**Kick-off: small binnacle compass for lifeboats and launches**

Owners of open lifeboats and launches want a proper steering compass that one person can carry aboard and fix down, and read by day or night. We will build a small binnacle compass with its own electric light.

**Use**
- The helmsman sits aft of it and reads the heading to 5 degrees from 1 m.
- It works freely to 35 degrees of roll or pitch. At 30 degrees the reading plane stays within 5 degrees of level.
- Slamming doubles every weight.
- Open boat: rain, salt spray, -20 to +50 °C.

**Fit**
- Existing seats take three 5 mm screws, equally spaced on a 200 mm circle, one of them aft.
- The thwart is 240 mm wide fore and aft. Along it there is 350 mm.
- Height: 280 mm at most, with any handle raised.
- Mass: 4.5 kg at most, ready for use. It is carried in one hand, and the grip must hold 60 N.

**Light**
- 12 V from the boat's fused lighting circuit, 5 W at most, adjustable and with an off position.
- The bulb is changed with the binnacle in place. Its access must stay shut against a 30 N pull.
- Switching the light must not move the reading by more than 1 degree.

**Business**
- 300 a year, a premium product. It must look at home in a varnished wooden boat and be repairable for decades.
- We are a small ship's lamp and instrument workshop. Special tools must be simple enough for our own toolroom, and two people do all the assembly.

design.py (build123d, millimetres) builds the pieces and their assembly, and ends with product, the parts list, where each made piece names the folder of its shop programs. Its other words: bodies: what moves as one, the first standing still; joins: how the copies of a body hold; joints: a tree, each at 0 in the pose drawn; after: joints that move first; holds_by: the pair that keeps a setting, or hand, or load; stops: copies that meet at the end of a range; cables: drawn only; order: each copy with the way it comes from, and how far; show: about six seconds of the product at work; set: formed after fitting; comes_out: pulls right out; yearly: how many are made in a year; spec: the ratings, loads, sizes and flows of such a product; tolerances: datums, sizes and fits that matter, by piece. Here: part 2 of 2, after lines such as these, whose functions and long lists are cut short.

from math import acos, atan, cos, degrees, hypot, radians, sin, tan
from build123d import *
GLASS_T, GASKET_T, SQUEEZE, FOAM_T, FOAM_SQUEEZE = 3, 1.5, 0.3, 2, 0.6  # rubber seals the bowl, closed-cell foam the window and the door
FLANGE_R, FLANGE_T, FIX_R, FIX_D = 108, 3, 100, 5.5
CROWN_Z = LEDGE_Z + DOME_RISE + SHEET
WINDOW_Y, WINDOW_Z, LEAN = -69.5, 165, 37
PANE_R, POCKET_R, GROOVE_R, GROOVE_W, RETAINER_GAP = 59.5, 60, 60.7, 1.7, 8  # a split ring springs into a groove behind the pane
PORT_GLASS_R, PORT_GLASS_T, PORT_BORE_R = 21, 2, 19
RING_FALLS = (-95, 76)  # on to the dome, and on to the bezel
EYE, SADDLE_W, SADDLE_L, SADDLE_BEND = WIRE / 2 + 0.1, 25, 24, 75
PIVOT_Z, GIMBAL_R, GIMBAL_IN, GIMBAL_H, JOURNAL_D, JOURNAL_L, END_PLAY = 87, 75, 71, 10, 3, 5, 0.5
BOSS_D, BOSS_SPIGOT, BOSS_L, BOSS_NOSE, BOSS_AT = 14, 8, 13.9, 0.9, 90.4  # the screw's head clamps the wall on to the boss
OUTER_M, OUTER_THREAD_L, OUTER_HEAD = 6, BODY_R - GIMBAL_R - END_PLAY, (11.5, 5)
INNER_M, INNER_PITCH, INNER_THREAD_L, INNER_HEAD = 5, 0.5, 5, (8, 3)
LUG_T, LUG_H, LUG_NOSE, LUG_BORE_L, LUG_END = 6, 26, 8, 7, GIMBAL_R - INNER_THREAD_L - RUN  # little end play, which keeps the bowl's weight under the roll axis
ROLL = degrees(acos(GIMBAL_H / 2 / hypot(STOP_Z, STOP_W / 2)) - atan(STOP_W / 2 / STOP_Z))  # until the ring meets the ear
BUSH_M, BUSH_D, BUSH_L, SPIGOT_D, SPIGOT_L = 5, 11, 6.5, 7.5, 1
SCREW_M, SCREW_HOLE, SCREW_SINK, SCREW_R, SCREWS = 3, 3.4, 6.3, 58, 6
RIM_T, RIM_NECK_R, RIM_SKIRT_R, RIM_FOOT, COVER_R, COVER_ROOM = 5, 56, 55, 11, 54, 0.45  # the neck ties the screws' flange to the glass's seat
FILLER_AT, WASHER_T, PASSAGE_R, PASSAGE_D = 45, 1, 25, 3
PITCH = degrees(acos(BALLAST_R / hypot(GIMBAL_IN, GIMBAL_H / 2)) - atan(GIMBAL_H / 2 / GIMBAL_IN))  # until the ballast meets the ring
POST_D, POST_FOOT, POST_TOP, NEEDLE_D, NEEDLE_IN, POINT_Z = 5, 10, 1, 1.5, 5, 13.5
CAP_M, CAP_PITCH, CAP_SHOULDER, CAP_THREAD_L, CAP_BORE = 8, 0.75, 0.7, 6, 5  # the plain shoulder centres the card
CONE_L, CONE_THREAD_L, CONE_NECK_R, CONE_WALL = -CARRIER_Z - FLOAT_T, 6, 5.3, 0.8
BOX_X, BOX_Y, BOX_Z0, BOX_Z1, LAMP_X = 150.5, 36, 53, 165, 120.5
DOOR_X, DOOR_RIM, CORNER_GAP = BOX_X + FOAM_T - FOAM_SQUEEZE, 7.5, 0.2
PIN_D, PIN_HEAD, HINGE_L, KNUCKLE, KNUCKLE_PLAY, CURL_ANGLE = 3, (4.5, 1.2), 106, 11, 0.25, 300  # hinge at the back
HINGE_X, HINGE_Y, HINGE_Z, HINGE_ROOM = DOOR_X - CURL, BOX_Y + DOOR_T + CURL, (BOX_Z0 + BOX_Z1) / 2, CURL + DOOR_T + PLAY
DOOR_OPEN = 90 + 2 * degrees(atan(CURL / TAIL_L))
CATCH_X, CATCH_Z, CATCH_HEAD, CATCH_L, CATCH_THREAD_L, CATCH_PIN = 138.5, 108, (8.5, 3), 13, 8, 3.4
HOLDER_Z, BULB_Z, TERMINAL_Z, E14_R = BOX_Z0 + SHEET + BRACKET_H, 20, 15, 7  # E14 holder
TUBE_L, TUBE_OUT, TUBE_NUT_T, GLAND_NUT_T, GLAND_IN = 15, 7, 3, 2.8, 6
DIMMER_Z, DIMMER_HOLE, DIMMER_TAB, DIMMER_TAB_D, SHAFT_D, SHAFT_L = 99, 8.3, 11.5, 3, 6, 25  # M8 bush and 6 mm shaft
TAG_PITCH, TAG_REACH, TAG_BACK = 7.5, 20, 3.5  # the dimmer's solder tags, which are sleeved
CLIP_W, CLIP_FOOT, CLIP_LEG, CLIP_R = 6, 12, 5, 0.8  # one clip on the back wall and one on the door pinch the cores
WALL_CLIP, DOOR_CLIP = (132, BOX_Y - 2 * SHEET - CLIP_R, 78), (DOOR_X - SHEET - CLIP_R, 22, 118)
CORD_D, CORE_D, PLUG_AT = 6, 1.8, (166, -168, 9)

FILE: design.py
BRONZED, GREY = "#54472e metal", "#7d848a paint"
SHEET_BRASS, BAR_BRASS, BRONZE = "brass C260", "brass C360", "phosphor bronze"
UP, DOWN, RIGHT, LEFT, BACK, FRONT = (0, 0, 1), (0, 0, -1), (1, 0, 0), (-1, 0, 0), (0, 1, 0), (0, -1, 0)

OUT = Vector(0, -cos(radians(LEAN)), sin(radians(LEAN)))  # the window's axis
FILL = (cos(radians(FILLER_AT)), sin(radians(FILLER_AT)), 0)
FROM_BASE = [OUT * -24, (0, 40, 0), (0, 0, -220)]


def thread(male, d, pitch, z0, z1, x=0, y=0):
    return {"male": male, "d": d, "pitch": pitch, "from": [x, y, z0], "to": [x, y, z1]}


def made(name, material, finish, *threads):
    return {name: {"folder": name.lower().replace(" ", "_"), "material": material, "finish": finish, **({"threads": threads} if threads else {})}}


def bought(name, sold_as, material, finish, *threads, **more):
    return {name: {"bought": sold_as, "material": material, "finish": finish, **({"threads": threads} if threads else {}), **more}}


def put(copies, way=UP, travel=40):
    return {"put": copies.split(", "), "from": way, "travel": travel}


def lead(copies, *path):
    return {"put": copies.split(", "), "path": path}


def joined(how, first, others):
    return [[first, other, how] for other in others.split(", ")]


def door_loop(aside):
    """A core's way through both clips, with a slack loop between them."""
    return [["housing", Vector(WALL_CLIP) - (aside, 0, CLIP_W / 2), UP], ["housing", Vector(WALL_CLIP) - (aside, 0, -CLIP_W / 2), UP], ["housing", [141, 20 - aside, 135], UP],
            ["door", Vector(DOOR_CLIP) - (0, aside, -CLIP_W / 2), DOWN], ["door", Vector(DOOR_CLIP) - (0, aside, CLIP_W / 2), DOWN]]


DIMMER_UNIT, BULB_UNIT = "enclosed wirewound rheostat 24 mm, 50 ohm 4 W, with off switch, non-magnetic", "filament bulb E14, 12 V 3 W, 22 x 49"
HOLDER_UNIT = "porcelain lamp holder E14, M10x1 entry, 28 x 40"
CLAMP_SCREWS, BALLAST_SCREWS = [", ".join(f"Clamp screw-{first + k}" for k in range(SCREWS)) for first in (1, SCREWS + 1)]
TAGS = [(DOOR_X - TAG_BACK, TAG_REACH, DIMMER_Z + s * TAG_PITCH / 2) for s in (-1, 1)]
CORD_END, TERMINAL = BOX_Z0 + GLAND_IN - 1, HOLDER_Z + TERMINAL_Z

product = {
    "name": "Lifeboat binnacle compass with side lamp",
    "yearly": 300,
    "pieces": {
        **made("Flange", SHEET_BRASS, BRONZED), **made("Foot ring", SHEET_BRASS, BRONZED), **made("Body", SHEET_BRASS, BRONZED), **made("Dome", SHEET_BRASS, BRONZED),
        **made("Collar", SHEET_BRASS, BRONZED), **made("Saddle", SHEET_BRASS, BRONZED), **made("Carrying ring", SHEET_BRASS, "#8a7a50 metal"),
        **made("Bezel", BAR_BRASS, BRONZED), **made("Retaining ring", SHEET_BRASS, BRONZED),
        **made("Window gasket", "foam", "black rubber"), **made("Light port", BAR_BRASS, BRONZED),
        **made("Pivot boss", BAR_BRASS, BRONZED, thread(False, OUTER_M, 1, -BOSS_NOSE, BOSS_L)),
        **made("Outer pivot screw", BRONZE, BRONZED, thread(True, OUTER_M, 1, -OUTER_THREAD_L, -2)),
        **made("Inner pivot screw", BRONZE, "bronze", thread(True, INNER_M, INNER_PITCH, -INNER_THREAD_L, -2 * INNER_PITCH)),
        **made("Gimbal ring", BAR_BRASS, GREY, *[{**thread(False, INNER_M, INNER_PITCH, 0, 0), "from": [s * GIMBAL_IN, 0, 0], "to": [s * GIMBAL_R, 0, 0]} for s in (-1, 1)]),
        **made("Gimbal stop", SHEET_BRASS, BRONZED), **made("Ballast", "brass CC754S", GREY),
        "Bowl": {"folder": "bowl", "material": SHEET_BRASS, "finish": GREY, "inside": "white paint"},
        **made("Lug", SHEET_BRASS, GREY), **made("Base ring", BAR_BRASS, GREY),
        **made("Rim ring", BAR_BRASS, GREY), **made("Clamp ring", BAR_BRASS, GREY), **made("Bowl gasket", "rubber NBR", "black rubber"),
        **made("Threaded bush", BAR_BRASS, "brass", thread(False, BUSH_M, 0.8, -SPIGOT_L, BUSH_L)),
        **made("Diaphragm", BRONZE, "bronze"), **made("Pivot post", BAR_BRASS, "brass"), **made("Lubber line", SHEET_BRASS, "black paint"),
        **made("Card", "aluminium 5052-H32", "#b5ad98 metal"), **made("Float shell", SHEET_BRASS, "brass"), **made("Float floor", SHEET_BRASS, "brass"),

        **made("Cone nut", BAR_BRASS, "brass", thread(False, CAP_M, CAP_PITCH, 0, -CONE_THREAD_L)),
        **made("Jewel cap", BAR_BRASS, "brass", thread(True, CAP_M, CAP_PITCH, -CAP_THREAD_L, -CAP_SHOULDER - 2 * CAP_PITCH)), **made("Magnet carrier", SHEET_BRASS, "brass"),
        **made("Lamp case", SHEET_BRASS, BRONZED), **made("Back wall", SHEET_BRASS, BRONZED), **made("Door", SHEET_BRASS, BRONZED),
        **made("Hinge leaf", SHEET_BRASS, BRONZED), **made("Door gasket", "foam", "black rubber"), **made("Wire clip", SHEET_BRASS, BRONZED),
        **made("Chimney neck", SHEET_BRASS, BRONZED), **made("Cowl", SHEET_BRASS, BRONZED),
        "Hinge pin": {"folder": "hinge_pin", "material": SHEET_BRASS, "finish": "brass", "set": True},

        **made("Tongue", SHEET_BRASS, BRONZED), **made("Lamp bracket", SHEET_BRASS, BRONZED), **made("Knob", BAR_BRASS, BRONZED),
        **made("Catch screw", BAR_BRASS, "#77766c metal", thread(True, BUSH_M, 0.8, -CATCH_THREAD_L, -1.6)),
        **bought("Window pane", f"glass disc {2 * PANE_R:g} x {GLASS_T}", "glass", "clear"), **bought("Cover glass", f"glass disc {2 * COVER_R} x {GLASS_T}", "glass", "clear"),
        **bought("Port glass", f"glass disc {2 * PORT_GLASS_R} x {PORT_GLASS_T}", "glass", "clear"),
        **bought("Rivet", "RIVET 2x1.6", "copper", BRONZED),
        **bought("Clamp screw", "slotted countersunk brass screw DIN 963 M3 x 8", "brass", "#63676a metal", thread(True, SCREW_M, 0.5, -1.65, -8)),
        **bought("Filling screw", "slotted pan-head brass screw M5 x 8", "brass", "brass", thread(True, BUSH_M, 0.8, 0, -8)),
        **bought("Set screw", "brass set screw M3 x 4", "brass", "brass", thread(True, 3, 0.5, 0, 4)),
        "Sealing washer": {"bought": "NYLON M5"},
        **bought("Pivot point", "iridium-tipped compass pivot 1.5 x 17.5, tip radius 0.1", "brass", "nickel"),
        **bought("Jewel", "sapphire cup jewel 4 x 2.5, cup radius 0.5", "sapphire", "#9c2040 plastic", grams=0.1),
        **bought("Magnet", "tinned alnico bar 42 x 4 x 2.5, magnetised in its carrier", "alnico", "steel", grams=3.1),
        **bought("Lamp tube", "brass lamp tube M10x1 x 15", "brass", "brass", thread(True, 10, 1, 0, TUBE_L)),
        **bought("Tube nut", "thin brass panel nut M10x1", "brass", "brass", thread(False, 10, 1, 0, TUBE_NUT_T)),
        **bought("Lamp holder", HOLDER_UNIT, "porcelain", "white", thread(False, 10, 1, 0, 10), grams=30),
        **bought("Holder shell", HOLDER_UNIT, "brass", "brass", thread(False, 14, 2.82, 38, 24)), **bought("Holder contact", HOLDER_UNIT, "brass", "brass"),
        **bought("Bulb cap", BULB_UNIT, "brass", "nickel", thread(True, 14, 2.82, 5, 18), grams=4), **bought("Bulb", BULB_UNIT, "glass", "clear", grams=5),
        **bought("Cable gland", "brass cable gland M12 x 1.5, cable 3 to 6.5 mm", "brass", "nickel", thread(True, 12, 1.5, 0, -GLAND_IN), grams=15),
        **bought("Gland nut", "brass locknut M12 x 1.5", "brass", "nickel", thread(False, 12, 1.5, 0, GLAND_NUT_T)),
        **bought("Dimmer", DIMMER_UNIT, "brass", "nickel", thread(True, 8, 0.75, 1, 8), grams=20), **bought("Dimmer shaft", DIMMER_UNIT, "brass", "brass"),
        **bought("Dimmer nut", "thin brass panel nut M8x0.75", "brass", "brass", thread(False, 8, 0.75, 0, 2.5)),
        **bought("Plug", "two-pin deck plug 12 V 5 A", "bakelite", "black plastic", grams=15),
    },
    "bodies": {
        "housing": ["Flange-1"],
        "gimbal": ["Gimbal ring-1", "Inner pivot screw-1", "Inner pivot screw-2"],
        "bowl": ["Bowl-1", "Rim ring-1", "Base ring-1", "Lug-1", "Lug-2", "Bowl gasket-1", "Bowl gasket-2", "Bowl gasket-3", "Cover glass-1", "Clamp ring-1",
                 *CLAMP_SCREWS.split(", "), *BALLAST_SCREWS.split(", "), "Threaded bush-1", "Sealing washer-1", "Filling screw-1", "Lubber line-1", "Diaphragm-1", "Ballast-1",
                 "Pivot post-1", "Pivot point-1"],
        "card": ["Card-1", "Float shell-1", "Float floor-1", "Cone nut-1", "Jewel cap-1", "Jewel-1", "Magnet carrier-1", "Magnet-1", "Magnet-2"],
        "ring": ["Carrying ring-1"],
        "door": ["Door-1", "Door gasket-1", "Tongue-1", "Wire clip-2", "Dimmer-1", "Dimmer nut-1"],
        "catch": ["Catch screw-1"],
        "knob": ["Knob-1", "Dimmer shaft-1", "Set screw-1"],
    },
    "joins": [  # the solder is soft solder
        ["Flange-1", "Foot ring-1", "solder"],
        *joined("solder", "Body-1", "Foot ring-1, Dome-1, Collar-1, Pivot boss-1, Pivot boss-2, Gimbal stop-1, Light port-1, Lamp case-1, Back wall-1"),
        *joined("solder", "Collar-1", "Dome-1, Bezel-1"), ["Retaining ring-1", "Bezel-1", "snap"], ["Gimbal stop-1", "Pivot boss-2", "solder"],
        *joined("solder", "Lamp case-1", "Back wall-1, Chimney neck-1, Threaded bush-2, Lamp bracket-1"), *joined("solder", "Back wall-1", "Hinge leaf-1, Wire clip-1"),
        *joined("solder", "Bowl-1", "Rim ring-1, Base ring-1, Lug-1, Lug-2, Threaded bush-1, Lubber line-1, Pivot post-1"), *joined("solder", "Rim ring-1", "Lug-1, Lug-2, Lubber line-1"),
        *joined("solder", "Float shell-1", "Float floor-1, Cone nut-1"), ["Float floor-1", "Cone nut-1", "solder"],
        ["Cowl-1", "Chimney neck-1", "solder"], *joined("solder", "Door-1", "Tongue-1, Wire clip-2"), ["Hinge pin-1", "Hinge leaf-1", "stake"], ["Pivot post-1", "Pivot point-1", "solder"],
        *joined("solder", "Magnet carrier-1", "Float floor-1, Magnet-1, Magnet-2"),
        ["Jewel-1", "Jewel cap-1", "glue"], ["Port glass-1", "Light port-1", "glue"], ["Door gasket-1", "Door-1", "glue"],
        # thread-locking compound, of the grade that a screwdriver undoes
        *[[f"Outer pivot screw-{k}", f"Pivot boss-{k}", "glue"] for k in (1, 2)], *joined("glue", "Gimbal ring-1", "Inner pivot screw-1, Inner pivot screw-2"),
        ["Jewel cap-1", "Cone nut-1", "glue"],
    ],
    "joints": [
        {"name": "roll", "type": "hinge", "on": "housing", "moves": "gimbal", "at": [0, 0, PIVOT_Z], "axis": BACK, "range": [-ROLL, ROLL], "holds_by": "load"},
        {"name": "pitch", "type": "hinge", "on": "gimbal", "moves": "bowl", "at": [0, 0, PIVOT_Z], "axis": RIGHT, "range": [-PITCH, PITCH], "holds_by": "load"},
        {"name": "heading", "type": "hinge", "on": "bowl", "moves": "card", "at": [0, 0, PIVOT_Z + POINT_Z], "axis": UP, "holds_by": "load"},
        # the ring stands upright only while it is held; let go, it falls to a stop
        {"name": "carry", "type": "hinge", "on": "housing", "moves": "ring", "at": [0, 0, CROWN_Z + EYE], "axis": RIGHT, "range": RING_FALLS, "holds_by": "hand"},
        {"name": "catch", "type": "screw", "on": "housing", "moves": "catch", "at": [CATCH_X, -BOX_Y, CATCH_Z], "axis": FRONT, "pitch": 0.8, "range": [0, 3600], "comes_out": True},
        {"name": "door", "type": "hinge", "on": "housing", "moves": "door", "at": [HINGE_X, HINGE_Y, HINGE_Z], "axis": UP, "range": [0, DOOR_OPEN], "after": {"catch": 2520}},
        {"name": "dim", "type": "hinge", "on": "door", "moves": "knob", "at": [DOOR_X, 0, DIMMER_Z], "axis": LEFT, "range": [0, 300]},
    ],
    "stops": [{"joint": "door", "at": DOOR_OPEN, "between": ["Door-1", "Hinge leaf-1"]},
              *[{"joint": "roll", "at": s * ROLL, "between": ["Gimbal ring-1", "Gimbal stop-1"]} for s in (-1, 1)],
              *[{"joint": "pitch", "at": s * PITCH, "between": ["Ballast-1", "Gimbal ring-1"]} for s in (-1, 1)],
              *[{"joint": "carry", "at": at, "between": ["Carrying ring-1", on]} for at, on in zip(RING_FALLS, ("Dome-1", "Bezel-1"))]],
    "cables": [  # two-core cord from the boat's fused lighting circuit; plus runs through the dimmer to the bulb's middle contact, minus comes back from its shell
        {"d": CORD_D, "finish": "#5c5422 rubber", "through": [["housing", [LAMP_X, 0, CORD_END], DOWN], ["housing", [LAMP_X, 0, 28], DOWN], ["housing", [125, -22, CORD_D / 2], [0.1, -1, 0]],
                                                              ["housing", [137, -92, CORD_D / 2], [0.3, -1, 0]], ["housing", PLUG_AT, [0.4, -0.9, 0]]]},
        {"d": CORE_D, "finish": "red plastic", "through": [["housing", [LAMP_X + 1, -1, CORD_END], UP], ["housing", [LAMP_X + 8, -3, 62], RIGHT], ["housing", [138, -1, 60], RIGHT],
                                                           ["housing", [141, 22, 61], BACK], *door_loop(0), ["door", TAGS[0], FRONT]]},
        {"d": CORE_D, "finish": "red plastic", "through": [["housing", [LAMP_X, 0, TERMINAL], DOWN], ["housing", [LAMP_X + 1, 1, HOLDER_Z - TUBE_OUT], DOWN], ["housing", [LAMP_X + 7, 3, 62], RIGHT],
                                                           ["housing", [136, 4, 63], RIGHT], ["housing", [138, 20, 63], BACK], *door_loop(CORE_D), ["door", TAGS[1], DOWN]]},
        {"d": CORE_D, "finish": "black plastic", "through": [["housing", [LAMP_X - 1.5, 0, CORD_END], UP], ["housing", [LAMP_X - 2, 0, TERMINAL - 6], UP], ["housing", [LAMP_X - E14_R, 0, TERMINAL], LEFT]]},
    ],
    "order": [
        put("Flange-1"), put("Foot ring-1"), put("Body-1"), put("Pivot boss-1", BACK), put("Pivot boss-2", FRONT), put("Gimbal stop-1", FRONT), put("Light port-1", RIGHT),
        put("Dome-1"), put("Collar-1", OUT), put("Bezel-1", OUT),
        {"group": "lantern", "steps": [put("Lamp case-1"), put("Threaded bush-2", BACK, 90), lead("Lamp bracket-1", (0, 0, 5), (0, 80, 0)),
                                       {"group": "back", "steps": [put("Back wall-1"), put("Hinge leaf-1", BACK), put("Wire clip-1", FRONT)]}, put("@back", BACK), put("Chimney neck-1"), put("Cowl-1")]},
        put("@lantern", RIGHT), put("Carrying ring-1"), lead("Saddle-1", (0, 0, 8), (0, 40, 0)), put("Rivet-1, Rivet-2"), put("Port glass-1", RIGHT, 80),
        put("Cable gland-1", DOWN, 20), lead("Gland nut-1", (0, 0, 6), (60, 0, 0)),
        {"group": "socket", "steps": [put("Lamp holder-1, Holder shell-1, Holder contact-1"), put("Lamp tube-1", DOWN)]},
        lead("@socket", (0, 0, 10), (60, 0, 0)), lead("Tube nut-1", (0, 0, -6), (60, 0, 0)), lead("Bulb cap-1, Bulb-1", (0, 0, 21), (60, 0, 0)),
        {"group": "leaf", "steps": [put("Door-1"), put("Tongue-1, Wire clip-2", LEFT), put("Door gasket-1", LEFT), put("Dimmer-1, Dimmer shaft-1", LEFT),
                                    put("Dimmer nut-1", RIGHT), put("Knob-1", RIGHT), put("Set screw-1", BACK)]},
        put("@leaf", RIGHT), put("Hinge pin-1", UP, HINGE_L + 10),
        lead("Window gasket-1", *FROM_BASE), lead("Window pane-1", *FROM_BASE), lead("Window gasket-2", *FROM_BASE), lead("Retaining ring-1", *FROM_BASE),
        {"group": "card", "steps": [put("Float floor-1"), put("Cone nut-1"), put("Float shell-1"), put("Magnet carrier-1", DOWN), put("Magnet-1, Magnet-2", DOWN), put("Card-1"),
                                    # the finished card is checked in a reference field, and trimmed level in the liquid by scraping solder off its carrier
                                    {"group": "cap", "steps": [put("Jewel cap-1"), put("Jewel-1", DOWN)]}, put("@cap")]},
        {"group": "compass", "steps": [
            # the bowl's seams are sweated in one heat, leak-tested and washed; all that follows the point goes on cold
            put("Bowl-1"), put("Rim ring-1"), put("Base ring-1", DOWN), put("Lug-1", RIGHT), put("Lug-2", LEFT), put("Threaded bush-1", FILL), lead("Lubber line-1", (0, -10, 0), (0, 0, 40)),
            put("Pivot post-1"), put("Pivot point-1"), put("Bowl gasket-3", DOWN), put("Diaphragm-1", DOWN), put("Ballast-1", DOWN), put(BALLAST_SCREWS, DOWN), put("@card"),
            put("Bowl gasket-1"), put("Cover glass-1"), put("Bowl gasket-2"), put("Clamp ring-1"), put(CLAMP_SCREWS),
            # the bowl is filled by syringe here, with degassed liquid; the liquid, 0.21 kg, is neither drawn nor weighed
            put("Sealing washer-1", FILL), put("Filling screw-1", FILL), put("Gimbal ring-1"), put("Inner pivot screw-1", RIGHT), put("Inner pivot screw-2", LEFT)]},
        put("@compass", DOWN, 130), put("Outer pivot screw-1", FRONT), put("Outer pivot screw-2", BACK),
        put("Catch screw-1", FRONT), put("Plug-1"),
    ],
    "show": [{"move": {"dim": 300}, "seconds": 0.7}, {"light": True, "seconds": 0.3},
             {"move": {"roll": 25, "heading": 50, "carry": -90}, "seconds": 1.1}, {"move": {"roll": -25, "pitch": 20, "heading": 140}, "seconds": 1.4},
             {"move": {"roll": 0, "pitch": 0, "heading": 200, "carry": 0, "catch": 2520}, "seconds": 1.2},
             {"move": {"door": 80}, "seconds": 0.8}, {"move": {"door": 0}, "seconds": 0.7}],
    "tolerances": {  # these three faces set the bowl's end play
        "Lug": {"features": [{"at": [LUG_END, 0, JOURNAL_D], "place": 0.02}]},
        "Inner pivot screw": {"datums": [[INNER_HEAD[0] / 2 - 0.5, 0, 0]], "features": [{"at": [JOURNAL_D / 2 + 0.3, 0, -INNER_THREAD_L], "place": 0.02}]},
        "Gimbal ring": {"features": [{"at": [GIMBAL_R, 0, GIMBAL_H / 2 - 1], "size": "js8"}]},
    },
    "spec": {"volts": 12, "watts": 3, "grams": 3800, "mates": [["Flange-1", f"PCD {2 * FIX_R}"]],
             "loads": [{"on": "Carrying ring-1", "newtons": 60, "way": UP}, {"in": "Bowl-1", "bar": 0.2}]},
}
